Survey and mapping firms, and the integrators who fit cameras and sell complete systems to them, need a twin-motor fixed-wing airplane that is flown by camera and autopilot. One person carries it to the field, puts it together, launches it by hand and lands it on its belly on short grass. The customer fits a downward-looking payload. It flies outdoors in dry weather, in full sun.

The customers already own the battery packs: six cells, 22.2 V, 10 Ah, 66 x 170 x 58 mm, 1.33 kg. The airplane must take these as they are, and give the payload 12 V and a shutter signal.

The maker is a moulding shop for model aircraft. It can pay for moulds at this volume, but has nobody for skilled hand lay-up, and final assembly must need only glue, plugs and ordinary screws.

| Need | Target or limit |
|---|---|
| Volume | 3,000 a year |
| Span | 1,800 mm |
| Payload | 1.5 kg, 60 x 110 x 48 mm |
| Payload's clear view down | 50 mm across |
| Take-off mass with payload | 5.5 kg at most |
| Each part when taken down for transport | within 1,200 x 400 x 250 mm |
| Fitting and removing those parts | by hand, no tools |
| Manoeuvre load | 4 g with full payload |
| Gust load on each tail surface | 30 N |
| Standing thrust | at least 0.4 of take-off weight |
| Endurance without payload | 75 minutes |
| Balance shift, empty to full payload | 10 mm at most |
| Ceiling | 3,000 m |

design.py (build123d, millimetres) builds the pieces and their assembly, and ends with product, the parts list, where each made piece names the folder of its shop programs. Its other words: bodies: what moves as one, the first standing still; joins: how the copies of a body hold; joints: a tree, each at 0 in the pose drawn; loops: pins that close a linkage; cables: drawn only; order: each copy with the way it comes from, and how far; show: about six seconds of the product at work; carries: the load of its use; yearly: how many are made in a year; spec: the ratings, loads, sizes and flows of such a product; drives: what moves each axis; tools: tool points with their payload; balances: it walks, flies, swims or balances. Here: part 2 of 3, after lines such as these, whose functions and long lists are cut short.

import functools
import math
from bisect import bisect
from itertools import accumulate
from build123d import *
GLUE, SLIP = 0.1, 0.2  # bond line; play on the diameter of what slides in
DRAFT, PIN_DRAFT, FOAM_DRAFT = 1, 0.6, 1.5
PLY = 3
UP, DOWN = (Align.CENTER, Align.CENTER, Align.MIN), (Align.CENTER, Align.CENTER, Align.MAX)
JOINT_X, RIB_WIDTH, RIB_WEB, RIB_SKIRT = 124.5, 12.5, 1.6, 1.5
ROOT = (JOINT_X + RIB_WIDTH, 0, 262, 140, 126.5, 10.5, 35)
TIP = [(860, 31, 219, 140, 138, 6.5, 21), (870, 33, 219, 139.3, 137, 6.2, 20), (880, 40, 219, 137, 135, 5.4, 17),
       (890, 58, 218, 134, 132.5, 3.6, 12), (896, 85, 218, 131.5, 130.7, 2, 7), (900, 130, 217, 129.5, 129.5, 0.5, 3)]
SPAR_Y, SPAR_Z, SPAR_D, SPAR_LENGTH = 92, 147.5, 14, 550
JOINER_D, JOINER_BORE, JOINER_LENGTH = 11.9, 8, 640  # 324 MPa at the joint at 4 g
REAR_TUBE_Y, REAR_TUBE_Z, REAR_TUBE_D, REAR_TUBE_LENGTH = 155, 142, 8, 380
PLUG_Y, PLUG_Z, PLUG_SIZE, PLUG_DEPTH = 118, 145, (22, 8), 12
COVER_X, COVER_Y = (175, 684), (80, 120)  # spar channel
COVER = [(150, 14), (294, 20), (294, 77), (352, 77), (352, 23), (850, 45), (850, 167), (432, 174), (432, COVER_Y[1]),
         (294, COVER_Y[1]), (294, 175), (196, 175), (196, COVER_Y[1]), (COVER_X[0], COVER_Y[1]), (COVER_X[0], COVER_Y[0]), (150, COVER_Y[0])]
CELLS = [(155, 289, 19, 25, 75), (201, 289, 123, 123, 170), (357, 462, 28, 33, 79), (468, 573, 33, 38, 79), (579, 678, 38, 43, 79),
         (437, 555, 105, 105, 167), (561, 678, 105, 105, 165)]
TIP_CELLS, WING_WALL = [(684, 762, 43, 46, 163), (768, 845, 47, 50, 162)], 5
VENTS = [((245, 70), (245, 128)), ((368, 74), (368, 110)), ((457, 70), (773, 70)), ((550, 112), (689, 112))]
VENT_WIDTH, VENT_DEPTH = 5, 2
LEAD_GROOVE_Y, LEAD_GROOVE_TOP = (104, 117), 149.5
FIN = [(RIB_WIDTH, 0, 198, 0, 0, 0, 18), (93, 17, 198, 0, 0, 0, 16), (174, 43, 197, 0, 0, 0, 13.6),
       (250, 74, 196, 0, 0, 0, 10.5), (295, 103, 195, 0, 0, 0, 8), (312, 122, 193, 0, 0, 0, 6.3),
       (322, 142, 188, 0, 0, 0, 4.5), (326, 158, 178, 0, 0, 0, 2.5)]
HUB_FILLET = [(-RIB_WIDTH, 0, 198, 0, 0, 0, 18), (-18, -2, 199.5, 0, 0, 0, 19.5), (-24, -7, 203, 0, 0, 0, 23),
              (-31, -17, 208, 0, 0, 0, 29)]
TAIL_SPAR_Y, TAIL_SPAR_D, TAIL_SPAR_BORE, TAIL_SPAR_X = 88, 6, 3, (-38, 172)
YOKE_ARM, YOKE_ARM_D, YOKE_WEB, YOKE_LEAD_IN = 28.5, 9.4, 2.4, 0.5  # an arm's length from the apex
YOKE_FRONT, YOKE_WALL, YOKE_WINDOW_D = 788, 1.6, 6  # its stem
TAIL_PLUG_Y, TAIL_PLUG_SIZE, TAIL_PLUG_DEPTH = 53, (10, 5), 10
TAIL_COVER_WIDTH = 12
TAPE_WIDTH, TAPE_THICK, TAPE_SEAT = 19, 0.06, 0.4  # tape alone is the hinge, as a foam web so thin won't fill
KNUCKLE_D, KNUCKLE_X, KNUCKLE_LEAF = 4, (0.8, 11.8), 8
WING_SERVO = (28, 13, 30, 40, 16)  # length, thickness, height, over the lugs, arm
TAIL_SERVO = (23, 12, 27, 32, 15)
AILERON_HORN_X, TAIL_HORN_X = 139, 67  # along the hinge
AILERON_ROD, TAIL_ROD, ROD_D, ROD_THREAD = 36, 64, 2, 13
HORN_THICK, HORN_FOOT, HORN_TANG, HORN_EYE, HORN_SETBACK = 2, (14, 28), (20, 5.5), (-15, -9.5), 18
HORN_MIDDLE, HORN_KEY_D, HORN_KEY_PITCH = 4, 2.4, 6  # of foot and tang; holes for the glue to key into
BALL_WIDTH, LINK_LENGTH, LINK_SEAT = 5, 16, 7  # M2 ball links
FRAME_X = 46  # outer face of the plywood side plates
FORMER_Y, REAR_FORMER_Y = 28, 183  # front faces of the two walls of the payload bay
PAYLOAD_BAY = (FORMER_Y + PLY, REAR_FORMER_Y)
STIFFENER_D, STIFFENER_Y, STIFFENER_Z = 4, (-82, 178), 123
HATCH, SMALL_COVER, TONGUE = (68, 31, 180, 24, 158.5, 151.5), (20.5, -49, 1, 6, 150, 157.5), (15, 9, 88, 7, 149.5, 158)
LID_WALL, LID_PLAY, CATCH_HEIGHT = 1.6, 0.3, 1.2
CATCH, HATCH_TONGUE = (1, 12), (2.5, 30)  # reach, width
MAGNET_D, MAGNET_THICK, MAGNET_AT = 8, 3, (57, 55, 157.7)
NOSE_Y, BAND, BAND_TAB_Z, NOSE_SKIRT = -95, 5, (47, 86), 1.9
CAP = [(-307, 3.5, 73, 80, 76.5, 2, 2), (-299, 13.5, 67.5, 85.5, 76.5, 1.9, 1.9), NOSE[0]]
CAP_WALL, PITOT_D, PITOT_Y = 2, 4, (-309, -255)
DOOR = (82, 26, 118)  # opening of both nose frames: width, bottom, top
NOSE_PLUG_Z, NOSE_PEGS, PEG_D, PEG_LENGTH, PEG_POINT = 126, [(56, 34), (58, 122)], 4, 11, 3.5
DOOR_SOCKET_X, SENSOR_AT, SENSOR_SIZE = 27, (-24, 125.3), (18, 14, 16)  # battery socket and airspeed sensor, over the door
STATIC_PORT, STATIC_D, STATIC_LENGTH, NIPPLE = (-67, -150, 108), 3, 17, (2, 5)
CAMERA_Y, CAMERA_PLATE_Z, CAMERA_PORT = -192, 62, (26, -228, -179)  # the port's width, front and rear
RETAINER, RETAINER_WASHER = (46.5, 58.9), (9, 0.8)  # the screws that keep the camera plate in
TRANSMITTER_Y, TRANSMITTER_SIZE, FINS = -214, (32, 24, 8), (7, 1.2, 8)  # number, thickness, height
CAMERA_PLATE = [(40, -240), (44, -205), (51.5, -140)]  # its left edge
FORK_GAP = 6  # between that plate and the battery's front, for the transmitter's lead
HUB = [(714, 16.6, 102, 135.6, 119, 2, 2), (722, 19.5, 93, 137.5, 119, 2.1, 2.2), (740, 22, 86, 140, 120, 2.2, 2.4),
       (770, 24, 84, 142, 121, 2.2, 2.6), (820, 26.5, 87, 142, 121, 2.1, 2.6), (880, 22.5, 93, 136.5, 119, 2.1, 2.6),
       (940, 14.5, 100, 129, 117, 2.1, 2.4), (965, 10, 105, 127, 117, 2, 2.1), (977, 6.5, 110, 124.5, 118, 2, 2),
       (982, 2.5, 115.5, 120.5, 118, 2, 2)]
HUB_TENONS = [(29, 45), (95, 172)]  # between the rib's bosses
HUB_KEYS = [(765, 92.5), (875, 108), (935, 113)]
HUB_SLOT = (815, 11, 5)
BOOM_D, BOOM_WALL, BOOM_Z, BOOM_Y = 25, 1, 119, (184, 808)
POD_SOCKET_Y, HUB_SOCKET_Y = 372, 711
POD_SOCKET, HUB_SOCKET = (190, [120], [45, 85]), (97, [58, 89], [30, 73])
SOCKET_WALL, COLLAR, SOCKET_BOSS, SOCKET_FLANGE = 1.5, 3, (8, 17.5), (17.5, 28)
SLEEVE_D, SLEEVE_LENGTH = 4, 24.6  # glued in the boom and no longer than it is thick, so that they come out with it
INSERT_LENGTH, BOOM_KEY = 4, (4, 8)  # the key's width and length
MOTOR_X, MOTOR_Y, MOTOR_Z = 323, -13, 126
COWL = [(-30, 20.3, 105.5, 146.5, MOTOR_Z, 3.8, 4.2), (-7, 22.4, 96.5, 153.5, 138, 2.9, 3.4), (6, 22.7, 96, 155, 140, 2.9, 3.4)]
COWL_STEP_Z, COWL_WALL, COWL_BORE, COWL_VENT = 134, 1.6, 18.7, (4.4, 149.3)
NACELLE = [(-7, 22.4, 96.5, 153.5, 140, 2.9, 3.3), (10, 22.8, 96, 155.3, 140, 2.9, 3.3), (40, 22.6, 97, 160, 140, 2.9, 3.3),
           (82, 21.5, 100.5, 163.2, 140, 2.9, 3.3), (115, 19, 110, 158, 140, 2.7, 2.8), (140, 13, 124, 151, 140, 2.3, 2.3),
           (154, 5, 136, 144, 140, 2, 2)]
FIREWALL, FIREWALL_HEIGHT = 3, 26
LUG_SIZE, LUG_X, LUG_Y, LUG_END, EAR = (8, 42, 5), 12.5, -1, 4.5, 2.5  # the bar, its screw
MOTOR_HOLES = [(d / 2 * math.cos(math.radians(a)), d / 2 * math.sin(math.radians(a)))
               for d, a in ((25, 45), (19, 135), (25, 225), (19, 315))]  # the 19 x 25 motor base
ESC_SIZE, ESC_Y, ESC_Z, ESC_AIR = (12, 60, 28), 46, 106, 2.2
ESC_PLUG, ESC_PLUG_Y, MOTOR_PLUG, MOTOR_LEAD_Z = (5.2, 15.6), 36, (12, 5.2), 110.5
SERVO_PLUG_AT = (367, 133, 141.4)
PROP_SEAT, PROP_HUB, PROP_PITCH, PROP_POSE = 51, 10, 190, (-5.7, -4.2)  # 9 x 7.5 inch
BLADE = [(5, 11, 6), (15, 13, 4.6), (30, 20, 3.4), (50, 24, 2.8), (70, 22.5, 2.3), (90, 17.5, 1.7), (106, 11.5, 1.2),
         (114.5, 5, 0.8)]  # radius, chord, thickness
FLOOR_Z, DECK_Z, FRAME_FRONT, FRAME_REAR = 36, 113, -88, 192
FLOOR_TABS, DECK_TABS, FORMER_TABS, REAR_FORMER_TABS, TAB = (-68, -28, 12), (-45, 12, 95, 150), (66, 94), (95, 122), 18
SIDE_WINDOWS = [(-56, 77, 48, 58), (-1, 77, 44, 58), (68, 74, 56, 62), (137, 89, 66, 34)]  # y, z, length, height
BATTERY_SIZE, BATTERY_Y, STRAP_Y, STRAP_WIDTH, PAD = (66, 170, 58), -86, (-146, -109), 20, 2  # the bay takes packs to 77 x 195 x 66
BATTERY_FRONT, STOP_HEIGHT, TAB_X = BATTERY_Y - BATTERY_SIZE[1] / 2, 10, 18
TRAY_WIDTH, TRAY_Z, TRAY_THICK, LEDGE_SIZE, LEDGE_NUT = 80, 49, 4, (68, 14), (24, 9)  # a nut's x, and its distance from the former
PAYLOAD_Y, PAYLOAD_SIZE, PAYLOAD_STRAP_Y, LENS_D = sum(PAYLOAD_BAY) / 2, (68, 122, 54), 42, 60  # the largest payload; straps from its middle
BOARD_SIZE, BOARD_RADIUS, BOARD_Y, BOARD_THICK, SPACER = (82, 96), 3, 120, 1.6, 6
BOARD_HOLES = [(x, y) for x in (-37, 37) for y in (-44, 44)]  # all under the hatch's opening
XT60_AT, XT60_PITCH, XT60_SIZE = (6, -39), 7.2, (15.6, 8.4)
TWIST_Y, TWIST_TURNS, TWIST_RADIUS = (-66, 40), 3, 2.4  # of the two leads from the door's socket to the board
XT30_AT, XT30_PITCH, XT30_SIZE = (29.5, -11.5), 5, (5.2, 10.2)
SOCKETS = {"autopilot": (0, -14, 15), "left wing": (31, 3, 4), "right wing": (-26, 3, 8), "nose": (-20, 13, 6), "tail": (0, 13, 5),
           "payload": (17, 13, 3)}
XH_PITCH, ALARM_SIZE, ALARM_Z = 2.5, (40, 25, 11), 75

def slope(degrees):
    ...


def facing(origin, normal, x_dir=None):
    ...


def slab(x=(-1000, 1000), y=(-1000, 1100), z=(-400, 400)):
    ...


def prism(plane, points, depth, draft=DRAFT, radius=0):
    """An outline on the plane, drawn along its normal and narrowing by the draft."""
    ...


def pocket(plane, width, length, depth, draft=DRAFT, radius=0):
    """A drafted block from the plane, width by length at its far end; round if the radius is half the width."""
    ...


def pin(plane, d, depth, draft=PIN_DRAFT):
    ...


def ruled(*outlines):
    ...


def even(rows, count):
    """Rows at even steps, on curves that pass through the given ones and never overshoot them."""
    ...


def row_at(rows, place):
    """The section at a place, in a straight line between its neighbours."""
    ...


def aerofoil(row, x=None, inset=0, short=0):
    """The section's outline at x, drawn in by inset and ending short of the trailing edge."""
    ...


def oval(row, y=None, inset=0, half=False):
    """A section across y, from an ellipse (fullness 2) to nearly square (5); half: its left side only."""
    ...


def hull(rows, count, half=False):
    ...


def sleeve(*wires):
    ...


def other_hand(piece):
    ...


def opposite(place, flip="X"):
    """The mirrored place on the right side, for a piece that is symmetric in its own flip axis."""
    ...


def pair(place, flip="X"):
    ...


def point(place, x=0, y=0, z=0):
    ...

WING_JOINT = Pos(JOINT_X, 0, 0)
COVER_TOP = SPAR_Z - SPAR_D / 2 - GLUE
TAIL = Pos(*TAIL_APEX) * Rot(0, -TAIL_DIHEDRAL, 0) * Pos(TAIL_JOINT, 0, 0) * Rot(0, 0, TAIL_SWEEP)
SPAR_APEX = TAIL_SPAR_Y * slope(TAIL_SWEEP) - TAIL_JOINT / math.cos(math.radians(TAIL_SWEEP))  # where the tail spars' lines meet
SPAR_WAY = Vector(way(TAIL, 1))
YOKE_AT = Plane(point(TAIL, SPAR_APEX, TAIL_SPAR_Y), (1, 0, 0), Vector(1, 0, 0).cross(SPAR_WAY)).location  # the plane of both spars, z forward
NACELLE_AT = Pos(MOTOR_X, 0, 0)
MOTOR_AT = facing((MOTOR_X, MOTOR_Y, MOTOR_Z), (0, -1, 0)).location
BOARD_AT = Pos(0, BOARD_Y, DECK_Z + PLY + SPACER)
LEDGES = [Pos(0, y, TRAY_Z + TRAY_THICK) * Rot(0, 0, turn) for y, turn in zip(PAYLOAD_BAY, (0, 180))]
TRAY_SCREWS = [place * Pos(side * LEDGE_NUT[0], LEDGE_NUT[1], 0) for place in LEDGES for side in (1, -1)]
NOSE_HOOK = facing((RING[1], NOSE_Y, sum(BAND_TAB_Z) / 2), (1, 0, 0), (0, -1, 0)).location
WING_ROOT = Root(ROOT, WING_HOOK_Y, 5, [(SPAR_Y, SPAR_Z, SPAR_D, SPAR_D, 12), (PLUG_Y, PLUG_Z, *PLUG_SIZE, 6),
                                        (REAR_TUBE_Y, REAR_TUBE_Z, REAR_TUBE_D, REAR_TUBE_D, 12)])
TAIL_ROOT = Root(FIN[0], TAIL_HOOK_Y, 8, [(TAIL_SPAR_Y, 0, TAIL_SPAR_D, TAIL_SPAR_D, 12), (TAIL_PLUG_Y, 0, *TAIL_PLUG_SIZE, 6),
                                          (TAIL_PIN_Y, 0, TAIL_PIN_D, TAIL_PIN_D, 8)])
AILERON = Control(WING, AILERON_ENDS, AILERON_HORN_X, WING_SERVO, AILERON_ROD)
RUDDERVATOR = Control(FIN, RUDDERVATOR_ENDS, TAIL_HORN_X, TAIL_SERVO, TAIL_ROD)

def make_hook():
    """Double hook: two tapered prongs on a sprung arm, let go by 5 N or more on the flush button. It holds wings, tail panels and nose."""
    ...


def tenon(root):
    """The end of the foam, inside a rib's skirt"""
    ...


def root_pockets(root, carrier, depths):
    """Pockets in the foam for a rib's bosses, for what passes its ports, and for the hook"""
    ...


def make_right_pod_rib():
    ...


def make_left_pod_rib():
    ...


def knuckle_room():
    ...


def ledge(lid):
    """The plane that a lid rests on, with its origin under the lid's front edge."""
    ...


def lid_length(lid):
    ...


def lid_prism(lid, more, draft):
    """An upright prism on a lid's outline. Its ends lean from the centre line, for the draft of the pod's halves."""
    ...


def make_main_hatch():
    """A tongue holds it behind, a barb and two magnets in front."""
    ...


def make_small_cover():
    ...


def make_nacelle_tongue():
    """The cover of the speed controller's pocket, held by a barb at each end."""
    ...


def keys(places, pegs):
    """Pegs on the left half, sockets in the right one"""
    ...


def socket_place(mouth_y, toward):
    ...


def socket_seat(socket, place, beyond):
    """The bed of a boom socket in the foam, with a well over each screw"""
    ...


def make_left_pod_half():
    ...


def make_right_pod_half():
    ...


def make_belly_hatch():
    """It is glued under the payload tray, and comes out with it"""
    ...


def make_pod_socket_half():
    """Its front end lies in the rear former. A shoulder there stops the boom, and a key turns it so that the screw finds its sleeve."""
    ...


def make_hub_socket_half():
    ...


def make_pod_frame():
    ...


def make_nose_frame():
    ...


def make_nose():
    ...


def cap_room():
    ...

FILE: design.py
def make_nose_cap():
    with BuildPart() as cap:
        add(hull(CAP, 5))
        add(slab(y=(CAP[-1][0] - GLUE, 0)), mode=Mode.SUBTRACT)
        add(cap_room(), mode=Mode.SUBTRACT)
        with BuildSketch(facing((0, CAP[0][0], CAP[0][4]), (0, 1, 0))):
            Circle(PITOT_D / 2 + 0.05)
        extrude(amount=8, mode=Mode.SUBTRACT)
    return cap.part


# ---------------------------------------------------------------- wing

@functools.cache
def nacelle_skin():
    return hull(NACELLE, 16)


def cowl_step(more):
    """What the cowl covers of the nacelle, under the leading edge."""
    front, rear = COWL[1][0], COWL[2][0] + more
    return prism(Plane.YZ.offset(-30), [(front - 30, 80), (rear, 80), (rear, COWL_STEP_Z - 0.5 + more), (front - 30, COWL_STEP_Z + 2 + more)], 60, 0)


@functools.cache
def wing_skin():
    with BuildPart() as skin:
        add(sleeve(aerofoil(ROOT), aerofoil(TIP[0])))
        add(Solid.make_loft([aerofoil(row) for row in even(TIP, 10)]))
    return skin.part


@functools.cache
def wing_blank():
    with BuildPart() as blank:
        add(nacelle_skin().moved(NACELLE_AT))
        add(cowl_step(0).moved(NACELLE_AT), mode=Mode.SUBTRACT)
        add(wing_skin())
    return blank.part


def channel(x, y, top, more=0.0, bottom=90):
    """A pocket from below, x by y at its ceiling."""
    return pocket(Plane(((x[0] + x[1]) / 2, (y[0] + y[1]) / 2, bottom)), x[1] - x[0] + 2 * more, y[1] - y[0] + 2 * more, top + more - bottom, FOAM_DRAFT)


def spar_channel(more=0.0):
    """The room of the cover, up to the spar's underside."""
    start = 95 + more / slope(FOAM_DRAFT)
    return prism(Plane.XY.offset(start), COVER, COVER_TOP + more - start, FOAM_DRAFT)


def cells(rows, side):
    """The upper (1) or lower (-1) halves of these cells, a wall inside the skin."""
    inside = sleeve(aerofoil(ROOT), aerofoil(TIP[0])).moved(Pos(0, 0, -side * WING_WALL))
    plane = Plane((0, 0, COVER_TOP - side), (1, 0, 0), (0, 0, side))
    outlines = [[(x, side * y) for x, y in ((a, front_a), (b, front_b), (b, rear), (a, rear))] for a, b, front_a, front_b, rear in rows]
    return [(prism(plane, outline, 22, FOAM_DRAFT, 4) & inside).solid() for outline in outlines]


def spar_groove(x, y, z, d):
    """A round-bottomed groove from below."""
    radius = d / 2 + GLUE
    with BuildPart() as groove:
        with BuildSketch(Plane.YZ.offset(x[0])):
            with BuildLine():
                ThreePointArc((y - radius, z), (y, z + radius), (y + radius, z))
                Polyline((y + radius, z), (y + radius + 0.3, z - radius - 2), (y - radius - 0.3, z - radius - 2), (y - radius, z))
            make_face()
        extrude(amount=x[1] - x[0])
    return groove.part.solid()


@functools.cache
def wing_lower_pockets():
    """Spar channel, cells, lead grooves, pockets for the servo and its plug, and aileron cut-out"""
    (base_x, _, _), (plug_x, plug_y, plug_z), (wide, high) = point(AILERON.servo, -3 - WING_SERVO[2]), SERVO_PLUG_AT, TAIL_PLUG_SIZE
    return [spar_channel(GLUE), *cells(CELLS + TIP_CELLS, 1),
            spar_groove((COVER_X[0] + 2, JOINT_X + SPAR_LENGTH + 1), SPAR_Y, SPAR_Z, SPAR_D),
            channel((COVER_X[0] + 2, base_x), LEAD_GROOVE_Y, LEAD_GROOVE_TOP, bottom=136),
            channel((plug_x - wide / 2 - 3, base_x + 1), (LEAD_GROOVE_Y[0] + 3, plug_y + TAIL_PLUG_DEPTH + 12), plug_z + high / 2 + GLUE),
            *AILERON.servo_pockets(), AILERON.cut_out(0)]


def wing_upper_pockets():
    """The speed controller's pocket and the recess for its cover."""
    bay = pocket(Plane((0, ESC_Y + 1, 170), z_dir=(0, 0, -1)), ESC_SIZE[0] + 2 * ESC_AIR, ESC_SIZE[1] + 6, 170 - ESC_Z + GLUE, FOAM_DRAFT, 2)
    seat = lid_prism(TONGUE, LID_PLAY, 0) & slab(z=(-GLUE, 60)).moved(ledge(TONGUE))
    slots = [pocket(facing((0, y, 0.8), (0, way_out, 0)), CATCH[1] + 1, 2.6, CATCH[0] + 0.5).moved(ledge(TONGUE))
             for y, way_out in ((0, -1), (lid_length(TONGUE), 1))]
    return [tool.moved(NACELLE_AT) for tool in (bay, seat, *slots)]


def nacelle_ducts():
    """The duct for cooling air, by which motor and controller go in and come out as a pair; room for screw heads; the lugs' slot"""
    (wide, long, high), ahead = LUG_SIZE, (0, 1, 0)
    duct = pocket(facing((0, MOTOR_Y, ESC_Z + 16), ahead), ESC_SIZE[0] + 2, 33, ESC_Y - ESC_SIZE[1] / 2 - MOTOR_Y + 1, DRAFT, 0.5)
    heads = pocket(facing((0, MOTOR_Y, MOTOR_Z), ahead), 25, 25, 7, DRAFT, 3)
    lugs = pocket(facing((0, LUG_Y - LUG_END, MOTOR_Z + high / 2), ahead), 2 * LUG_X + wide + GLUE, high + GLUE, long + GLUE, PIN_DRAFT)
    return [tool.moved(NACELLE_AT) for tool in (duct, heads, lugs)]


def wing_root_pockets():
    depths = (COVER_X[0] - JOINT_X + 4, COVER_X[0] - JOINT_X + 4, REAR_TUBE_LENGTH / 2 - JOINT_X + 0.5)
    return [tool.moved(WING_JOINT) for tool in root_pockets(WING_ROOT, True, depths)]


@functools.cache
def make_left_wing():
    with BuildPart() as wing:
        add(wing_blank())
        add(tenon(WING_ROOT).moved(WING_JOINT))
        for tools in (wing_lower_pockets(), wing_upper_pockets(), nacelle_ducts(), wing_root_pockets(), [AILERON.tape_seat(0)]):
            add(tools, mode=Mode.SUBTRACT)
    return wing.part


def make_right_wing():
    return other_hand(make_left_wing())


def cover_hollows():
    """The cells and their vents, a trough for the controller's leads under the spar, and the cooling air's outlet"""
    vents = [pocket(Plane(((x0 + x1) / 2, (y0 + y1) / 2, COVER_TOP + 1), (1, 0, 0), (0, 0, -1)), x1 - x0 + VENT_WIDTH, y1 - y0 + VENT_WIDTH,
                    VENT_DEPTH + 1, FOAM_DRAFT) for (x0, y0), (x1, y1) in VENTS]
    trough = pocket(Plane((MOTOR_X - 1, 95, 150), z_dir=(0, 0, -1)), 25, 41, 23, FOAM_DRAFT, 3)
    return [*cells(CELLS, -1), *vents, trough, pin(Plane((MOTOR_X, 102, 150), z_dir=(0, 0, -1)), 9, 55, FOAM_DRAFT)]


@functools.cache
def make_left_spar_cover():
    with BuildPart() as cover:
        add(spar_channel())
        add(wing_blank(), mode=Mode.INTERSECT)
        add(cover_hollows(), mode=Mode.SUBTRACT)
    return cover.part


def make_right_spar_cover():
    return other_hand(make_left_spar_cover())


@functools.cache
def make_left_aileron():
    with BuildPart() as aileron:
        add(AILERON.outline(0))
        add(wing_skin(), mode=Mode.INTERSECT)
        add([AILERON.tape_seat(0), AILERON.horn_slot()], mode=Mode.SUBTRACT)
    return aileron.part


def make_right_aileron():
    return other_hand(make_left_aileron())


def cowl_room():
    """The inside of the motor mount, less the bar that the motor is screwed to."""
    inside = sleeve(*(oval(row_at(COWL, y), inset=COWL_WALL) for y in (COWL[0][0] + 4, COWL[1][0], COWL[2][0] + 1)))
    return inside - pocket(facing((0, COWL[0][0], MOTOR_Z), (0, 1, 0)), 60, FIREWALL_HEIGHT, MOTOR_Y + FIREWALL - COWL[0][0])


def motor_well():
    return pocket(facing((0, COWL[0][0] - 1, MOTOR_Z), (0, 1, 0)), 2 * COWL_BORE - 0.8, 2 * COWL_BORE - 0.8, MOTOR_Y - COWL[0][0] + 1, DRAFT, 13)


def mount_holes():
    """Drilled from below, in the shell for washer and driver and in the ear for the screw: place, diameter, depth"""
    start = COWL[2][2]
    return [(Pos(x, LUG_Y, start), d, top - start) for x in (LUG_X, -LUG_X) for d, top in ((7.5, MOTOR_Z - EAR - 4), (3.2, MOTOR_Z + 2))]


def make_mount_lug():
    """Two are glued into each nacelle. Tapped M3"""
    with BuildPart() as lug:
        with BuildSketch():
            with Locations((0, LUG_SIZE[1] / 2 - LUG_END)):
                Rectangle(*LUG_SIZE[:2])
            Circle(1.5, mode=Mode.SUBTRACT)
        extrude(amount=LUG_SIZE[2])
    return lug.part


def motor_mount_blank():
    """Cowl and firewall in one. Two ears on the thrust line are screwed under the nacelle's lugs."""
    within = sleeve(*(oval(row_at(COWL, y), inset=COWL_WALL / 2) for y in (MOTOR_Y, COWL[1][0], COWL[2][0])))
    with BuildPart() as mount:
        add(sleeve(*(oval(row) for row in COWL)))
        add(slab(y=(COWL[0][0] - 1, COWL[1][0] - GLUE)) + cowl_step(-GLUE), mode=Mode.INTERSECT)
        add([cowl_room(), motor_well()], mode=Mode.SUBTRACT)
        for side in (1, -1):
            root = facing((side * (LUG_X - LUG_END + 10), MOTOR_Y + 1, MOTOR_Z - EAR / 2), (0, 1, 0))
            add(pocket(root, 20, EAR - 2 * (6 + LUG_END) * slope(PIN_DRAFT), LUG_Y + 5 - MOTOR_Y, PIN_DRAFT) & within)
        add(pin(facing((0, COWL[0][0], COWL_VENT[1]), (0, 1, 0)), COWL_VENT[0], 16), mode=Mode.SUBTRACT)
        with BuildSketch(facing((0, MOTOR_Y, MOTOR_Z), (0, -1, 0))):
            Circle(4.5)
            with Locations(*MOTOR_HOLES):
                Circle(1.6)
        extrude(amount=-FIREWALL, mode=Mode.SUBTRACT)
    return mount.part


def make_motor_mount():
    with BuildPart() as mount:
        add(motor_mount_blank())
        for place, d, depth in mount_holes():
            with Locations(place):
                Cylinder(d / 2, depth, align=UP, mode=Mode.SUBTRACT)
    return mount.part


def make_horn():
    """In ASA, which foam glue bonds; the glue also runs through the holes in the tang"""
    (wide, long), (tang, deep) = HORN_FOOT, HORN_TANG
    with BuildPart() as horn:
        with BuildSketch(Plane.YZ):
            with BuildLine():
                CenterArc(HORN_EYE, 3.4, 0, 360)
                Line((-7, -1), (HORN_MIDDLE + tang / 2, -1))
            make_hull()
            with Locations((HORN_MIDDLE, (deep - 1.2) / 2)):
                Rectangle(tang, deep + 1.2)
            with Locations(HORN_EYE):
                Circle(1.05, mode=Mode.SUBTRACT)
            with Locations((HORN_MIDDLE, deep / 2 - 0.3)):
                with GridLocations(HORN_KEY_PITCH, 0, 3, 1):
                    Circle(HORN_KEY_D / 2, mode=Mode.SUBTRACT)
        extrude(amount=HORN_THICK / 2, both=True)
        for side in (1, -1):
            add(pocket(facing((0, HORN_MIDDLE, -0.8), (side, 0, 0)), long, 1.5, wide / 2, PIN_DRAFT))
    return horn.part


def pushrod(length):  # M2 at both ends
    with BuildPart() as rod:
        Cylinder(ROD_D / 2, length, align=UP)
    return rod.part


def make_aileron_pushrod():
    return pushrod(AILERON_ROD)


def make_tail_pushrod():
    return pushrod(TAIL_ROD)


# ---------------------------------------------------------------- tail

@functools.cache
def fin_skin():
    return Solid.make_loft([aerofoil(row) for row in even(FIN, 28)])


def tail_channel(more=0.0):
    sides = (TAIL_SPAR_Y - TAIL_COVER_WIDTH / 2, TAIL_SPAR_Y + TAIL_COVER_WIDTH / 2)
    return channel((RIB_WIDTH + 10, TAIL_SPAR_X[1] + 4), sides, -TAIL_SPAR_D / 2 - GLUE, more, -15)


def tail_lower_pockets():
    groove = spar_groove((RIB_WIDTH + 10.5, TAIL_SPAR_X[1] + 0.5), TAIL_SPAR_Y, 0, TAIL_SPAR_D)
    return [tail_channel(GLUE), groove, *RUDDERVATOR.servo_pockets(), RUDDERVATOR.cut_out(-5)]


def tail_root_pockets():
    return [*root_pockets(TAIL_ROOT, True, (RIB_WIDTH + 12, TAIL_HORN_X - TAIL_SERVO[2] - 1, 0)), knuckle_room()]


@functools.cache
def fin_blank():
    return fin_skin() + tenon(TAIL_ROOT)


@functools.cache
def make_left_tail_panel():
    with BuildPart() as panel:
        add(fin_blank())
        for tools in (tail_lower_pockets(), tail_root_pockets(), [RUDDERVATOR.tape_seat(RIB_WIDTH + 1)]):
            add(tools, mode=Mode.SUBTRACT)
    return panel.part


def make_right_tail_panel():
    return other_hand(make_left_tail_panel())


def make_left_tail_spar_cover():
    with BuildPart() as cover:
        add(tail_channel())
        add(fin_skin(), mode=Mode.INTERSECT)
    return cover.part


def make_right_tail_spar_cover():
    return other_hand(make_left_tail_spar_cover())


@functools.cache
def make_left_ruddervator():
    with BuildPart() as surface:
        add(RUDDERVATOR.outline(-5))
        add(fin_blank(), mode=Mode.INTERSECT)
        add([RUDDERVATOR.tape_seat(RIB_WIDTH + 1), RUDDERVATOR.horn_slot(), knuckle_room()], mode=Mode.SUBTRACT)
    return surface.part


def make_right_ruddervator():
    return other_hand(make_left_ruddervator())


def yoke_arm(side=1):
    """At the end of an arm, looking in along its spar."""
    return Plane((0, 0, 0), (0, 0, 1), (-side * SPAR_WAY.X, -math.hypot(SPAR_WAY.Y, SPAR_WAY.Z), 0)).offset(-YOKE_ARM)


def yoke_corners():
    """The lower and the upper corner of the left arm's end."""
    return sorted((point(yoke_arm().location, 0, side * YOKE_ARM_D / 2)[:2] for side in (-1, 1)), key=lambda corner: corner[1])


def yoke_holes():
    """Drilled along each panel's span: place, diameter, depth. First the sockets for the spars, then the windows for the servos' leads."""
    mouth = SPAR_APEX + YOKE_ARM
    sizes = [(TAIL_SPAR_Y, TAIL_SPAR_D + GLUE, mouth - TAIL_SPAR_X[0] + 0.3), (TAIL_PLUG_Y + 1, YOKE_WINDOW_D, YOKE_ARM - 7)]
    return [(place, d, depth) for y, d, depth in sizes for place in pair(TAIL * facing((mouth, y, 0), (-1, 0, 0)).location)]


def yoke_stem(inset, back):
    """A cone on the boom's axis, from inside the boom to that far behind the spars' plane."""
    radius, length = BOOM_D / 2 - BOOM_WALL - 0.25 - inset, YOKE_AT.position.Y + 5 - YOKE_FRONT
    cone = Solid.make_cone(radius, radius + length * slope(-PIN_DRAFT if inset else PIN_DRAFT), length, facing((0, YOKE_FRONT, BOOM_Z), (0, 1, 0)))
    return (cone & slab(z=(-back, 100)).moved(YOKE_AT)).solid()


def yoke_blank():
    low, high = yoke_corners()
    web = [(7, 0), (low[0] - 0.6, low[1]), (high[0], high[1] - 0.6)]
    fork_end = HUB_SOCKET_Y + HUB_SOCKET[1][-1] + (SLEEVE_D + GLUE) / 2
    with BuildPart() as yoke:
        add(yoke_stem(0, YOKE_WEB / 2))
        add(yoke_stem(YOKE_WALL, -YOKE_WEB / 2), mode=Mode.SUBTRACT)
        with BuildSketch(Plane(YOKE_AT)):
            Polygon(*web, *[(-x, y) for x, y in web[::-1]], align=None)
        extrude(amount=YOKE_WEB / 2, both=True, dir=(0, -1, 0))
        for side in (1, -1):
            add(Solid.make_cylinder(YOKE_ARM_D / 2, YOKE_ARM - 3, yoke_arm(side)).moved(YOKE_AT))
            add(Solid.make_cone(YOKE_ARM_D / 2, 0, 1.5, yoke_arm(side).offset(YOKE_ARM - 3)).moved(YOKE_AT))
        add(pocket(facing((0, YOKE_FRONT - 1, BOOM_Z), (0, 1, 0)), SLEEVE_D + GLUE, BOOM_D, fork_end - YOKE_FRONT + 1, PIN_DRAFT), mode=Mode.SUBTRACT)
    return yoke.part


def make_tail_yoke():
    """Its stem is glued into the boom and forks over the last sleeve; its arms take the spars, so that no tail load passes through foam"""
    with BuildPart() as yoke:
        add(yoke_blank())
        for place, d, depth in yoke_holes():
            with Locations(place):
                Cylinder(d / 2, depth, align=UP, mode=Mode.SUBTRACT)
                Cone(d / 2 + YOKE_LEAD_IN, d / 2, YOKE_LEAD_IN, align=UP, mode=Mode.SUBTRACT)
    return yoke.part


def yoke_rooms():
    """The bed of the arms, which opens under the hub's rib, and of the stem."""
    (low, high), half, beyond = yoke_corners(), YOKE_ARM_D / 2, -RIB_WIDTH - SPAR_APEX - YOKE_ARM + SLIP
    under = lambda x: low[1] - 1.5 * GLUE + (x - low[0]) * math.hypot(SPAR_WAY.Y, SPAR_WAY.Z) / SPAR_WAY.X
    near, far = high[0] + beyond / SPAR_WAY.X, low[0] + beyond * SPAR_WAY.X + GLUE
    stations = [(-1, under(-1), high[1] + 0.3, half + 0.3), (near, under(near), high[1] + GLUE, half + 0.1), (far, under(far), under(far) + SLIP, half + 0.05)]
    arms = ruled(*([(x, a, -m), (x, b, -m), (x, b, m), (x, a, m)] for x, a, b, m in stations)).moved(YOKE_AT)
    return [arms, Solid.make_cylinder(BOOM_D / 2 - 0.5, YOKE_AT.position.Y + 3 - BOOM_Y[1], facing((0, BOOM_Y[1], BOOM_Z), (0, 1, 0)))]


@functools.cache
def hub_rooms():
    y, wide, long = HUB_SLOT
    slot = pocket(facing((-1, y, 140), (1, 0, 0)), long, 30, wide / 2 + 1)
    return [slot, *yoke_rooms(), *socket_seat(HUB_SOCKET, socket_place(HUB_SOCKET_Y, 1), 0.5)]


def hub_holes():
    """Drilled along the panel's span, for its servo lead: place, diameter, depth"""
    return [(TAIL * facing((1 - RIB_WIDTH, TAIL_PLUG_Y, 0), (-1, 0, 0)).location, 5, 27)]


@functools.cache
def hub_blank():
    with BuildPart() as hub:
        add(Solid.make_loft([aerofoil(row) for row in HUB_FILLET]).moved(TAIL))
        for front, rear in HUB_TENONS:
            finger = pocket(facing((-RIB_WIDTH - 1, (front + rear) / 2, 0), (1, 0, 0)), rear - front - 5, 30, RIB_WIDTH + 1, 10)
            add((tenon(TAIL_ROOT).mirror(Plane.YZ) & finger).moved(TAIL))
        split(bisect_by=Plane.YZ.offset(1))
        add(hull(HUB, 30, half=True))
        add(hub_rooms(), mode=Mode.SUBTRACT)
    return hub.part


def hub_half(right, drilled=True):
    with BuildPart() as half:
        add(hub_blank())
        add(keys(HUB_KEYS, not right), mode=Mode.SUBTRACT if right else Mode.ADD)
        for place, d, depth in hub_holes() * drilled:
            with Locations(place):
                Cylinder(d / 2, depth, align=UP, mode=Mode.SUBTRACT)
        if right:
            mirror(about=Plane.YZ, mode=Mode.REPLACE)
    return half.part


def make_left_hub_half():
    return hub_half(False)


def make_right_hub_half():
    return hub_half(True)


# ---------------------------------------------------------------- plywood and the main board

INSIDE = 2 * (FRAME_X - PLY)  # between the side plates

def make_side_plate():
    """Its x is the airplane's y, its y the height. It hangs on the centre tube and carries floor, deck and formers."""
    with BuildPart() as plate:
        with BuildSketch():
            Polygon((FRAME_FRONT, 28), (30, 28), (116, 36), (FRAME_REAR, 82), (FRAME_REAR, 138), (167, 142), (165, 152), (132, 157), (104, 159),
                    (80, 159), (45, 143), (20, 142), (-5, 134), (FRAME_FRONT, 131), align=None)
            for y, z, d in ((SPAR_Y, SPAR_Z, SPAR_D + 2 * SLIP), (REAR_TUBE_Y, REAR_TUBE_Z, REAR_TUBE_D + 3 * SLIP)):
                with Locations((y, z)):
                    Circle(d / 2, mode=Mode.SUBTRACT)
            with Locations((PLUG_Y, PLUG_Z + 1)):
                RectangleRounded(PLUG_SIZE[0] + 4, PLUG_SIZE[1] + 3, 2, mode=Mode.SUBTRACT)
            with Locations(*[(y, FLOOR_Z + PLY / 2) for y in FLOOR_TABS], *[(y, DECK_Z + PLY / 2) for y in DECK_TABS]):
                Rectangle(TAB + 0.2, PLY + 0.2, mode=Mode.SUBTRACT)
            with Locations(*[(FORMER_Y + PLY / 2, z) for z in FORMER_TABS], *[(REAR_FORMER_Y + PLY / 2, z) for z in REAR_FORMER_TABS]):
                Rectangle(PLY + 0.2, TAB + 0.2, mode=Mode.SUBTRACT)
            for y, z, long, high in SIDE_WINDOWS:
                with Locations((y, z)):
                    RectangleRounded(long, high, 10, mode=Mode.SUBTRACT)
        extrude(amount=PLY)
    return plate.part


def make_battery_floor():
    front, rear = BATTERY_FRONT - PLY - 8, FORMER_Y + PLY
    with BuildPart() as floor:
        with BuildSketch():
            with Locations((0, (FRAME_FRONT + rear) / 2)):
                Rectangle(INSIDE - 0.2, rear - FRAME_FRONT)
            with Locations((0, (front + FRAME_FRONT + 10) / 2)):
                RectangleRounded(BATTERY_SIZE[0] + 4, FRAME_FRONT + 10 - front, 6)
            with Locations(*[(0, y) for y in FLOOR_TABS]):
                Rectangle(2 * FRAME_X, TAB)
            with Locations(*[(side * (BATTERY_SIZE[0] / 2 + 1), y) for y in STRAP_Y for side in (1, -1)]):
                Rectangle(3, STRAP_WIDTH + 1, mode=Mode.SUBTRACT)
            with Locations(*[(side * TAB_X, BATTERY_FRONT - PLY / 2 - GLUE) for side in (1, -1)]):
                Rectangle(TAB + 0.2, PLY + 0.2, mode=Mode.SUBTRACT)
        extrude(amount=PLY)
    return floor.part


def make_battery_stop():
    """The pack slides in over it and drops behind it, where the straps keep it; its y is the height."""
    with BuildPart() as stop:
        with BuildSketch() as outline:
            Rectangle(BATTERY_SIZE[0] - 2, STOP_HEIGHT, align=(Align.CENTER, Align.MIN))
            fillet(outline.vertices().group_by(Axis.Y)[-1], 3)
            with Locations((TAB_X, 0), (-TAB_X, 0)):
                Rectangle(TAB, 2 * PLY)
        extrude(amount=PLY)
    return stop.part


def make_deck():
    """It ends with the board, so that the tail's and the payload's leads come up behind it."""
    front, rear = -72, BOARD_Y + BOARD_SIZE[1] / 2 + 2
    with BuildPart() as deck:
        with BuildSketch():
            with Locations((0, (front + rear) / 2)):
                RectangleRounded(INSIDE - 0.2, rear - front, 3)
            with Locations(*[(0, y) for y in DECK_TABS]):
                Rectangle(2 * FRAME_X, TAB)
            with Locations(*[(x, BOARD_Y + y) for x, y in BOARD_HOLES]):
                Circle(1.7, mode=Mode.SUBTRACT)
            for x, y, wide, long in ((0, BOARD_Y, 60, 76), (12, -25, 44, 72)):
                with Locations((x, y)):
                    RectangleRounded(wide, long, 10, mode=Mode.SUBTRACT)
        extrude(amount=PLY)
    return deck.part


def make_former():
    """The wall between battery and payload; its y is the height."""
    low, high = FLOOR_Z + PLY + GLUE, DECK_Z - GLUE
    with BuildPart() as former:
        with BuildSketch():
            with Locations(*[(0, z) for z in FORMER_TABS]):
                Rectangle(2 * FRAME_X, TAB)
            with Locations((0, (low + high) / 2)):
                Rectangle(INSIDE - 0.2, high - low)
            with Locations((0, 83)):
                RectangleRounded(56, 42, 10, mode=Mode.SUBTRACT)
            with Locations(*[(side * TAB_X, TRAY_Z + TRAY_THICK + PLY / 2) for side in (1, -1)]):
                Rectangle(TAB + 0.2, PLY + 0.2, mode=Mode.SUBTRACT)
        extrude(amount=PLY)
    return former.part


def make_rear_former():
    """It ties the boom's socket, by its flanges, to the side plates, and closes the payload bay; its y is the height."""
    half, step = INSIDE / 2 - GLUE, REAR_FORMER_TABS[0] - TAB / 2 - 3
    side = [(32, TRAY_Z), (35, 60), (35, step), (half, step), (half, 140)]
    with BuildPart() as former:
        with BuildSketch():
            Polygon(*side, *[(-x, y) for x, y in side[::-1]], align=None)
            with Locations(*[(0, z) for z in REAR_FORMER_TABS]):
                Rectangle(2 * FRAME_X, TAB)
            with Locations((0, BOOM_Z)):
                Circle(BOOM_D / 2 + SOCKET_WALL + 0.15, mode=Mode.SUBTRACT)
                Rectangle(2 * SOCKET_FLANGE[0] + 0.2, 2 * SOCKET_WALL + 0.2, mode=Mode.SUBTRACT)
            with Locations((0, 78)):
                RectangleRounded(48, 30, 10, mode=Mode.SUBTRACT)
            with Locations(*[(side * TAB_X, TRAY_Z + TRAY_THICK + PLY / 2) for side in (1, -1)]):
                Rectangle(TAB + 0.2, PLY + 0.2, mode=Mode.SUBTRACT)
        extrude(amount=PLY)
    return former.part


def make_tray_ledge():
    """One is tabbed into each former. The tray is screwed up against them, and they stop the payload fore and aft."""
    with BuildPart() as ledge_plate:
        with BuildSketch():
            Rectangle(*LEDGE_SIZE, align=(Align.CENTER, Align.MIN))
            with Locations((TAB_X, 0), (-TAB_X, 0)):
                Rectangle(TAB, 2 * PLY)
            with Locations(LEDGE_NUT, (-LEDGE_NUT[0], LEDGE_NUT[1])):
                Circle(2.1, mode=Mode.SUBTRACT)
        extrude(amount=PLY)
    return ledge_plate.part


def make_payload_tray():
    """The payload is strapped to it on the bench, lens down, and goes up into the bay with it."""
    with BuildPart() as tray:
        with BuildSketch():
            with Locations((0, PAYLOAD_Y)):
                RectangleRounded(TRAY_WIDTH, PAYLOAD_BAY[1] - PAYLOAD_BAY[0] - 1, 3)
                Circle(LENS_D / 2, mode=Mode.SUBTRACT)
                with GridLocations(PAYLOAD_SIZE[0] + 1, 2 * PAYLOAD_STRAP_Y, 2, 2):
                    Rectangle(3, STRAP_WIDTH + 1, mode=Mode.SUBTRACT)
            with Locations(*[point(place)[:2] for place in TRAY_SCREWS]):
                Circle(1.7, mode=Mode.SUBTRACT)
        extrude(amount=TRAY_THICK)
    return tray.part


def make_camera_plate():
    """For 0.3 kg. Its front lies in the foam, and two arms pass beside the battery into the slots of the nose frame."""
    rear, fork = NOSE_Y - GLUE, BATTERY_FRONT - FORK_GAP
    side = [*CAMERA_PLATE, (CAMERA_PLATE[-1][0], rear), (DOOR[0] / 2, rear), (DOOR[0] / 2, fork)]
    with BuildPart() as plate:
        with BuildSketch() as outline:
            Polygon(*side, *[(-x, y) for x, y in side[::-1]], align=None)
            fillet(outline.vertices(), 2.5)
            with Locations((0, CAMERA_Y)):
                Circle(8, mode=Mode.SUBTRACT)
        extrude(amount=PLY)
    return plate.part


def make_main_board():
    with BuildPart() as board:
        with BuildSketch():
            RectangleRounded(*BOARD_SIZE, BOARD_RADIUS)
            with Locations(*BOARD_HOLES):
                Circle(1.6, mode=Mode.SUBTRACT)
            with Locations(XT60_AT):
                with GridLocations(XT60_PITCH, 0, 2, 1):
                    Circle(1.35, mode=Mode.SUBTRACT)
            with Locations(XT30_AT, (-XT30_AT[0], XT30_AT[1])):
                with GridLocations(0, XT30_PITCH, 1, 2):
                    Circle(0.9, mode=Mode.SUBTRACT)
        extrude(amount=BOARD_THICK)
    return board.part


# ---------------------------------------------------------------- bought parts

def tube(d, bore, length, lead_in=0.3):
    with BuildPart() as part:
        Cylinder(d / 2, length, align=UP)
        if bore:
            Cylinder(bore / 2, length, align=UP, mode=Mode.SUBTRACT)
        chamfer([e for e in part.edges().filter_by(GeomType.CIRCLE) if e.radius > d / 2 - 0.01], lead_in)
    return part.part


def case(width, length, height, radius=2):
    with BuildPart() as part:
        with BuildSketch():
            RectangleRounded(width, length, radius)
        extrude(amount=height)
    return part.part


def pan_screw(d, length, head, height):
    with BuildPart() as screw:
        Cylinder(head / 2, height, align=UP)
        fillet(screw.edges().sort_by(Axis.Z)[-1], height / 2)
        Cylinder(d / 2, length, align=DOWN)
        with Locations((0, 0, height)):
            Box(head / 2, head / 9, height / 2, align=DOWN, mode=Mode.SUBTRACT)
            Box(head / 9, head / 2, height / 2, align=DOWN, mode=Mode.SUBTRACT)
    return screw.part


def hex_nut(d, flats, height, collar=0):
    with BuildPart() as nut:
        with BuildSketch():
            RegularPolygon(flats / 2, 6, major_radius=False)
        extrude(amount=height)
        if collar:
            with Locations((0, 0, height)):
                Cone(0.47 * flats, 0.4 * flats, collar, align=UP)
        Cylinder(d / 2, height + collar, align=UP, mode=Mode.SUBTRACT)
    return nut.part


def make_standoff():
    with BuildPart() as standoff:
        with BuildSketch():
            RegularPolygon(2.75, 6, major_radius=False)
        extrude(amount=SPACER)
        Cylinder(1.5, 8, align=DOWN)
        with Locations((0, 0, SPACER)):
            Hole(1.5, SPACER - 0.8)
    return standoff.part


def make_insert():
    with BuildPart() as insert:
        Cylinder(2, INSERT_LENGTH, align=DOWN)
        Cylinder(1.5, INSERT_LENGTH, align=DOWN, mode=Mode.SUBTRACT)
    return insert.part


def make_tee_nut():
    with BuildPart() as nut:
        Cylinder(4.5, 0.8, align=UP)
        Cylinder(2.12, PLY - 0.2, align=DOWN)
        Cylinder(1.5, 2 * PLY, mode=Mode.SUBTRACT)
    return nut.part


def make_boom():
    with BuildPart() as boom:
        add(tube(BOOM_D, BOOM_D - 2 * BOOM_WALL, BOOM_Y[1] - BOOM_Y[0]))
        with BuildSketch(Plane.XZ):
            with Locations(*[(0, y - BOOM_Y[0]) for y in BOOM_SCREWS]):
                Circle((SLEEVE_D + GLUE) / 2)
            Rectangle(BOOM_KEY[0] + GLUE, 2 * BOOM_KEY[1] + 1)
        extrude(amount=BOOM_D, both=True, mode=Mode.SUBTRACT)
    return boom.part


def probe(d, length):
    """A pitot tube or static port, with a nipple for its hose."""
    with BuildPart() as part:
        add(tube(d, 0, length))
        Cylinder(NIPPLE[0] / 2, length + NIPPLE[1], align=UP)
        Cylinder(0.5, length + NIPPLE[1], align=UP, mode=Mode.SUBTRACT)
    return part.part


def make_airspeed_sensor():
    """With a nipple for total and one for static pressure."""
    with BuildPart() as sensor:
        add(case(*SENSOR_SIZE, 1))
        with Locations((4, 0, SENSOR_SIZE[2]), (-4, 0, SENSOR_SIZE[2])):
            Cylinder(NIPPLE[0] / 2, NIPPLE[1], align=UP)
    return sensor.part


def make_video_transmitter():
    (wide, long, high), (count, thick, tall) = TRANSMITTER_SIZE, FINS
    with BuildPart() as transmitter:
        add(case(wide, long, high, 1))
        with Locations((0, 0, high)):
            with GridLocations((wide - 4) / (count - 1), 0, count, 1):
                Box(thick, long, tall, align=UP)
    return transmitter.part


def keyed(size, start, end, more=0):
    """The outline of an XT30 or MR30 connector, with two corners cut off so that it goes in one way only."""
    a, b = (size[0] + more) / 2, (size[1] + more) / 2
    return prism(Plane.XY.offset(start), [(-a, -b), (a, -b), (a, b - 1), (a - 1, b), (1 - a, b), (-a, b - 1)], end - start, 0)


def keyed_plug(size, grip=7):
    with BuildPart() as plug:
        add([keyed(size, 0, grip), keyed(size, -5, 0, -1.36)])
    return plug.part


def keyed_mouth(size):
    return keyed(size, -5.2, 1, -1.4)


def make_power_socket():
    with BuildPart() as socket:
        add(keyed(XT30_SIZE, -7, 0))
        add(keyed_mouth(XT30_SIZE), mode=Mode.SUBTRACT)
    return socket.part


ESC_TOP = Pos(0, ESC_PLUG_Y, ESC_Z + ESC_SIZE[2])
ESC_FRONT = facing((0, ESC_Y - ESC_SIZE[1] / 2, MOTOR_LEAD_Z), (0, -1, 0)).location


def make_speed_controller():
    with BuildPart() as controller:
        add(case(*ESC_SIZE, 0.5).moved(Pos(0, ESC_Y, ESC_Z)))
        add([keyed_mouth(ESC_PLUG).moved(ESC_TOP), keyed_mouth(MOTOR_PLUG).moved(ESC_FRONT)], mode=Mode.SUBTRACT)
    return controller.part


def make_motor_stator():
    """2814 outrunner: base, bearing tube and twelve wound teeth."""
    with BuildPart() as stator:
        Cylinder(17.5, 7, align=UP)
        Cylinder(7.5, 28, align=UP)
        with Locations((0, 0, 10)):
            with PolarLocations(10.2, 12):
                Box(7, 3.4, 19, align=UP)
        Cylinder(2.55, 30, align=UP, mode=Mode.SUBTRACT)
        with Locations(*MOTOR_HOLES):
            Cylinder(1.5, 6, align=UP, mode=Mode.SUBTRACT)
        with Locations((0, 0, 0), (0, 0, 23)):
            Cylinder(5.5, 5, align=UP, mode=Mode.SUBTRACT)
    return stator.part


def make_motor_rotor():
    """Its bell, shaft, circlip and M6 propeller adapter."""
    with BuildPart() as rotor:
        with BuildSketch(Plane.XZ):
            Polygon((0, -2), (2.5, -2), (2.5, -0.8), (3.8, -0.8), (3.8, -0.1), (2.5, -0.1), (2.5, 28.1), (4, 28.1), (4, 33), (14.3, 31),
                    (14.3, 7.5), (17.5, 7.5), (17.5, 32), (15.5, 35), (10, 37), (10, 40), (6, 41), (6, PROP_SEAT - 3), (8, PROP_SEAT - 3),
                    (8, PROP_SEAT), (3, PROP_SEAT), (3, PROP_SEAT + 21), (0, PROP_SEAT + 21), align=None)
        revolve(axis=Axis.Z)
        with Locations((0, 0, 30)):
            with PolarLocations(12.3, 6):
                Cylinder(3.4, 11, align=UP, mode=Mode.SUBTRACT)
    return rotor.part


def make_left_propeller():
    """It turns right-handed about z, which points forward."""
    sections = []
    for radius, chord, thick in even(BLADE, 14):
        angle = min(math.degrees(math.atan(PROP_PITCH / (2 * math.pi * radius))), 25 + radius)
        place = Plane.YZ.offset(radius).location * Pos(0, PROP_HUB / 2) * Rot(0, 0, angle)
        turns = [k * math.pi / 6 for k in range(12)]
        points = [Vector(chord / 2 * math.cos(t), thick / 2 * math.sin(t) * (1 + 0.3 * math.cos(t)) + 0.04 * chord * math.sin(t) ** 2) for t in turns]
        sections.append(Wire([Edge.make_spline(points, periodic=True, parameters=list(range(13)))]).moved(place))
    with BuildPart() as propeller:
        Cylinder(8.5, PROP_HUB, align=UP)
        blade = Solid.make_loft(sections)
        add([blade, blade.rotate(Axis.Z, 180)])
        Cylinder(3, 3 * PROP_HUB, mode=Mode.SUBTRACT)
    return propeller.part


def make_right_propeller():
    return other_hand(make_left_propeller())


def servo_case(size):
    length, thick, height, lugs, _ = size
    middle = (length - thick) / 2
    with BuildPart() as part:
        with Locations((-3 - height / 2, middle, 0)):
            Box(height, length, thick)
        with Locations((-11, middle, 0)):
            Box(2, lugs, thick - 1)
        with BuildSketch(Plane.YZ.offset(-3)):
            Circle(2.45)
        extrude(amount=-6, mode=Mode.SUBTRACT)
    return part.part


def servo_arm(size):
    with BuildPart() as arm:
        with BuildSketch(Plane.YZ):
            with BuildLine():
                CenterArc((0, 0), 3.8, 0, 360)
                CenterArc((0, -size[4]), 2.8, 0, 360)
            make_hull()
            with Locations((0, -size[4])):
                Circle(1.05, mode=Mode.SUBTRACT)
        extrude(amount=HORN_THICK / 2, both=True)
        with BuildSketch(Plane.YZ.offset(-8.9)):
            Circle(2.4)
        extrude(amount=11)
    return arm.part


def make_link():
    with BuildPart() as link:
        Cylinder(3.7, 3, rotation=(0, 90, 0))
        with BuildSketch(facing((0, 3, 0), (0, 1, 0))):
            Rectangle(2.6, 3.6)
        extrude(amount=2)
        with BuildSketch(facing((0, 5, 0), (0, 1, 0))):
            Circle(2.2)
        extrude(amount=LINK_LENGTH - 5)
        Sphere(2.45, mode=Mode.SUBTRACT)
        with BuildSketch(facing((0, LINK_LENGTH, 0), (0, -1, 0))):
            Circle(ROD_D / 2)
        extrude(amount=LINK_LENGTH - LINK_SEAT + 1, mode=Mode.SUBTRACT)
    return link.part


def make_link_ball():
    with BuildPart() as ball:
        Sphere(2.4, rotation=(0, 90, 0))
        Cylinder(1.6, BALL_WIDTH, rotation=(0, 90, 0))
        Cylinder(1.05, BALL_WIDTH, rotation=(0, 90, 0), mode=Mode.SUBTRACT)
    return ball.part


def knuckle_leaf(moving):
    """One leaf of the pinned hinge at a ruddervator's root; the fixed one carries the pin."""
    end, side = (KNUCKLE_X[1] - KNUCKLE_X[0]) / 2, 1 if moving else -1
    start, third = -end, 2 * end / 3
    barrels = [(start + third + 0.1, end - third - 0.1)] if moving else [(start, start + third - 0.1), (end - third + 0.1, end)]
    with BuildPart() as leaf:
        with BuildSketch(Plane.XY.offset(TAPE_SEAT + 0.2)):
            outline = [(start, 2.4), (end, 2.4), (1.5, KNUCKLE_LEAF), (-1.5, KNUCKLE_LEAF)]
            Polygon(*[(x, side * y) for x, y in outline][::side], align=None)
            for a, b in barrels:
                with Locations(((a + b) / 2, side * 1.6)):
                    Rectangle(b - a, 2)
        extrude(amount=1.1)
        for a, b in barrels:
            with BuildSketch(Plane.YZ.offset(a)):
                Circle(KNUCKLE_D / 2)
            extrude(amount=b - a)
        with BuildSketch(Plane.YZ.offset(start)):
            Circle(0.65 if moving else 0.6)
        extrude(amount=end - start, mode=Mode.SUBTRACT if moving else Mode.ADD)
    return leaf.part


def tape(start, end):
    return Part([slab((start, end), (-TAPE_WIDTH / 2, TAPE_WIDTH / 2), (0, TAPE_THICK))])


def connector(size, depth, male):
    """A plug-in joint's connector, face at z = 0: two power and four signal contacts, or three servo contacts at 2.54."""
    contacts = [(-2.54, 0, 0.8), (0, 0, 0.8), (2.54, 0, 0.8)]
    if size == PLUG_SIZE:
        contacts = [(-7.5, 0, 3), (7.5, 0, 3), *[(x, y, 1) for x in (-1.5, 1.5) for y in (-1.5, 1.5)]]
    with BuildPart() as part:
        with BuildSketch(Plane.XY.offset(GLUE)):
            RectangleRounded(*size, 2)
        extrude(amount=depth)
        with BuildSketch(Plane.XY.offset(GLUE)):
            for x, y, d in contacts:
                with Locations((x, y)):
                    Circle(d / 2)
        extrude(amount=-6 if male else 6.5, mode=Mode.ADD if male else Mode.SUBTRACT)
    return part.part


def xh_socket(pins):  # JST XH
    span = (pins - 1) * XH_PITCH
    with BuildPart() as socket:
        Box(span + 4.9, 5.8, 7, align=UP)
        with Locations((0, 0, 2)):
            Box(span + 3.3, 4.2, 5, align=UP, mode=Mode.SUBTRACT)
        with Locations((-span / 2, -2.5, 3), (span / 2, -2.5, 3)):
            Box(1.4, 1, 4, align=UP, mode=Mode.SUBTRACT)
    return socket.part


def xh_plug(pins):
    span = (pins - 1) * XH_PITCH
    with BuildPart() as plug:
        with Locations((0, 0, 2)):
            Box(span + 3.3, 4.26, 7.5, align=UP)
        with Locations((-span / 2, -2.4, 3.5), (span / 2, -2.4, 3.5)):
            Box(1, 0.8, 5, align=UP)
    return plug.part


def xt60(width, height, start, end):
    """The keyed outline of an XT60 connector, along y."""
    a, b = width / 2, height / 2
    return prism(facing((0, end, 4.2), (0, -1, 0)), [(-a, -b), (a - 2, -b), (a, 2 - b), (a, b - 2), (a - 2, b), (-a, b)], end - start, 0)


def make_battery_socket():
    with BuildPart() as socket:
        add(xt60(*XT60_SIZE, -14, 3))
        add(xt60(13.6, 6.4, -15, -6.5), mode=Mode.SUBTRACT)
    return socket.part


def make_battery_plug():
    with BuildPart() as plug:
        add([xt60(13.64, 6.44, -15, -6.5), xt60(15.6, 8.2, -26, -14.1)])
    return plug.part


def strap(wide, high):
    with BuildPart() as loop:
        with BuildSketch(Plane.XZ):
            with Locations((0, high / 2)):
                RectangleRounded(wide + 3, high + 3, 1.6)
                Rectangle(wide, high, mode=Mode.SUBTRACT)
        extrude(amount=STRAP_WIDTH / 2, both=True)
    return loop.part


def make_camera():
    with BuildPart() as camera:
        add(case(28, 28, 22))
        Cylinder(7, 24, align=DOWN)
    return camera.part


def thread(d, pitch, start, end, male=False):
    return {"male": male, "d": d, "pitch": pitch, "from": list(start), "to": list(end)}


def lead(d, finish, *corners):
    """A cable in the airframe through these corners, each rounded to a little over three diameters."""
    corners = [Vector(c) for c in corners]
    ways = [(b - a).normalized() for a, b in zip(corners, corners[1:])]
    through = [(corners[0], ways[0])]
    for corner, before, after in zip(corners[1:], ways, ways[1:]):
        run = max(3.2 * d * math.tan(math.radians(before.get_angle(after)) / 2), 2)
        through += [(corner - before * run, before), (corner + after * run, after)]
    through.append((corners[-1], ways[-1]))
    return {"d": d, "finish": finish, "through": [["frame", [round(v, 2) for v in p], [round(v, 4) for v in w]] for p, w in through]}


def leads(d, finish, *corners):
    return [lead(d, finish, *[(side * x, y, z) for x, y, z in corners]) for side in (1, -1)]


def twisted(start, end, side):
    """The corners of one lead of a twisted pair, round the line from start to end."""
    start, end, steps = Vector(start), Vector(end), 6 * TWIST_TURNS
    out = Vector(math.copysign(TWIST_RADIUS, side), 0, 0)
    return [start + (end - start) * k / steps + out.rotate(Axis.Y, -60 * k) for k in range(steps + 1)]


def servo_leads(across, *corners, throttle=False):
    """Ground, 5 V and signal side by side, and the throttle's signal if it goes the same way."""
    cores = zip((-1, 0, 1, 2)[:3 + throttle], ("brown plastic", "red plastic", "orange plastic", "white plastic"))
    return [cable for k, finish in cores for cable in leads(1, finish, *[Vector(corner) + Vector(across) * k * 1.05 for corner in corners])]


# ---------------------------------------------------------------- assembly

BOOM_SCREWS = [POD_SOCKET_Y - y for y in POD_SOCKET[1]] + [HUB_SOCKET_Y + y for y in HUB_SOCKET[1]]
SPANWISE, AFT = Plane.YZ.location, facing((0, 0, 0), (0, 1, 0)).location  # turn a piece's z along x, or along y
CONTROLS = [(Location(), AILERON), (TAIL, RUDDERVATOR)]
DECK_TOP, BOARD_TOP = DECK_Z + PLY, BOARD_AT * Pos(0, 0, BOARD_THICK)
HEADERS = {name: (BOARD_TOP * Pos(x, y), pins) for name, (x, y, pins) in SOCKETS.items()}
OUTLETS = [BOARD_TOP * Pos(side * XT30_AT[0], XT30_AT[1], 7) for side in (1, -1)]
DOOR_SOCKET = Pos(DOOR_SOCKET_X, NOSE_Y + GLUE + 14, NOSE_PLUG_Z - XT60_SIZE[1] / 2)
SENSOR = facing((SENSOR_AT[0], NOSE_Y - RIB_WEB - GLUE, SENSOR_AT[1]), (0, -1, 0)).location
MOTORS = [Pos(shift, 0, 0) * MOTOR_AT for shift in (0, -2 * MOTOR_X)]
ROTORS = [place * Rot(0, 0, angle) for place, angle in zip(MOTORS, PROP_POSE)]
PIVOTS = [panel * end for panel, control in CONTROLS for end in (control.arm_tip, control.eye)]

if __name__ == "__main__":
    hook, horn, plate, mount, tongue = make_hook(), make_horn(), make_side_plate(), make_motor_mount(), make_nacelle_tongue()
    pod_socket, hub_socket, link, ball = make_pod_socket_half(), make_hub_socket_half(), make_link(), make_link_ball()
    stator, rotor, bearing = make_motor_stator(), make_motor_rotor(), tube(11, 5, 5)
    plug, socket = connector(PLUG_SIZE, PLUG_DEPTH, True), connector(PLUG_SIZE, PLUG_DEPTH, False)
    tail_plug, tail_socket = (connector(TAIL_PLUG_SIZE, TAIL_PLUG_DEPTH, male) for male in (True, False))
    wing_port = Pos(JOINT_X, PLUG_Y, PLUG_Z) * SPANWISE
    tail_port = TAIL * Pos(0, TAIL_PLUG_Y, 0) * SPANWISE
    nose_port = Pos(0, NOSE_Y, NOSE_PLUG_Z) * AFT
    about = Rot(180, 0, 0)
    m3x6, m3x8, m3x35 = (pan_screw(3, length, 5.6, 2.4) for length in (6, 8, 35))
    m2x10, m2_nut, m2_lock_nut = pan_screw(2, 10, 4, 1.6), hex_nut(2, 4, 1.6), hex_nut(2, 4, 1.6, 0.6)
    m3_lock_nut, m3_washer = hex_nut(3, 5.5, 2.4, 1.6), tube(7, 3.2, 0.5, 0.05)
    lugs = [p * Pos(x, LUG_Y, MOTOR_Z) for p in pair(NACELLE_AT) for x in (LUG_X, -LUG_X)]
    retainers = [Pos(side * RETAINER[0], NOSE_Y - GLUE, RETAINER[1]) * AFT for side in (1, -1)]
    servo_ports = pair(Pos(*SERVO_PLUG_AT) * AFT)
    headers = lambda *names: [HEADERS[name] for name in names]
    posts = [Pos(x, BOARD_Y + y, DECK_Z) for x, y in BOARD_HOLES]
    assembly = Compound(children=[
        Location() * make_left_pod_half(),  # Left pod half-1
        Location() * make_right_pod_half(),  # Right pod half-1
        *[p * tube(STIFFENER_D, 0, STIFFENER_Y[1] - STIFFENER_Y[0])
          for p in pair(Pos(FRAME_X + STIFFENER_D / 2 + GLUE, STIFFENER_Y[0], STIFFENER_Z) * AFT)],  # Pod stiffener
        *[Plane.YZ.offset(x).location * plate for x in (FRAME_X - PLY, -FRAME_X)],  # Side plate
        Pos(0, 0, FLOOR_Z) * make_battery_floor(),  # Battery floor-1
        Pos(0, BATTERY_FRONT - GLUE, FLOOR_Z + PLY) * Plane.XZ.location * make_battery_stop(),  # Battery stop-1
        Pos(0, 0, DECK_Z) * make_deck(),  # Deck-1
        Plane.XZ.offset(-FORMER_Y - PLY).location * make_former(),  # Former-1
        Plane.XZ.offset(-REAR_FORMER_Y - PLY).location * make_rear_former(),  # Rear former-1
        *[p * make_tray_ledge() for p in LEDGES],  # Tray ledge
        *[p * Pos(0, 0, PLY) * make_tee_nut() for p in TRAY_SCREWS],  # Tee nut
        Pos(0, 0, TRAY_Z) * make_payload_tray(),  # Payload tray-1
        Location() * make_belly_hatch(),  # Belly hatch-1
        *[p * Pos(0, 0, -TRAY_THICK) * about * m3x8 for p in TRAY_SCREWS],  # Tray screw
        *[Pos(0, PAYLOAD_Y + side * PAYLOAD_STRAP_Y, TRAY_Z) * strap(PAYLOAD_SIZE[0], TRAY_THICK + PAYLOAD_SIZE[2]) for side in (-1, 1)],  # Payload strap
        Location() * make_pod_frame(),  # Pod frame-1
        Location() * make_main_hatch(),  # Main hatch-1
        *[p * Pos(0, 0, z) * tube(MAGNET_D, 0, MAGNET_THICK, 0.2) for z in (0, -MAGNET_THICK - 0.05) for p in pair(Pos(*MAGNET_AT))],  # Magnet
        Location() * make_small_cover(),  # Small cover-1
        WING_JOINT * make_left_pod_rib(),  # Left pod rib-1
        opposite(WING_JOINT) * make_right_pod_rib(),  # Right pod rib-1
        Pos(GLUE - JOINT_X, SPAR_Y, SPAR_Z) * SPANWISE * tube(SPAR_D, SPAR_D - 2, 2 * (JOINT_X - GLUE)),  # Centre tube-1
        Pos(-JOINER_LENGTH / 2, SPAR_Y, SPAR_Z) * SPANWISE * tube(JOINER_D, JOINER_BORE, JOINER_LENGTH),  # Wing joiner-1
        Pos(-REAR_TUBE_LENGTH / 2, REAR_TUBE_Y, REAR_TUBE_Z) * SPANWISE * tube(REAR_TUBE_D, REAR_TUBE_D - 2, REAR_TUBE_LENGTH),  # Rear tube-1
        *[p * socket for p in (*pair(wing_port * about), nose_port)],  # Joint socket
        *[p * plug for p in (*pair(wing_port), nose_port * about)],  # Joint plug
        *[p * hook for place in (WING_JOINT * WING_ROOT.hook, TAIL * TAIL_ROOT.hook, NOSE_HOOK) for p in pair(place, "Y")],  # Hook

        Location() * make_nose(),  # Nose-1
        Location() * make_nose_frame(),  # Nose frame-1
        Location() * make_nose_cap(),  # Nose cap-1
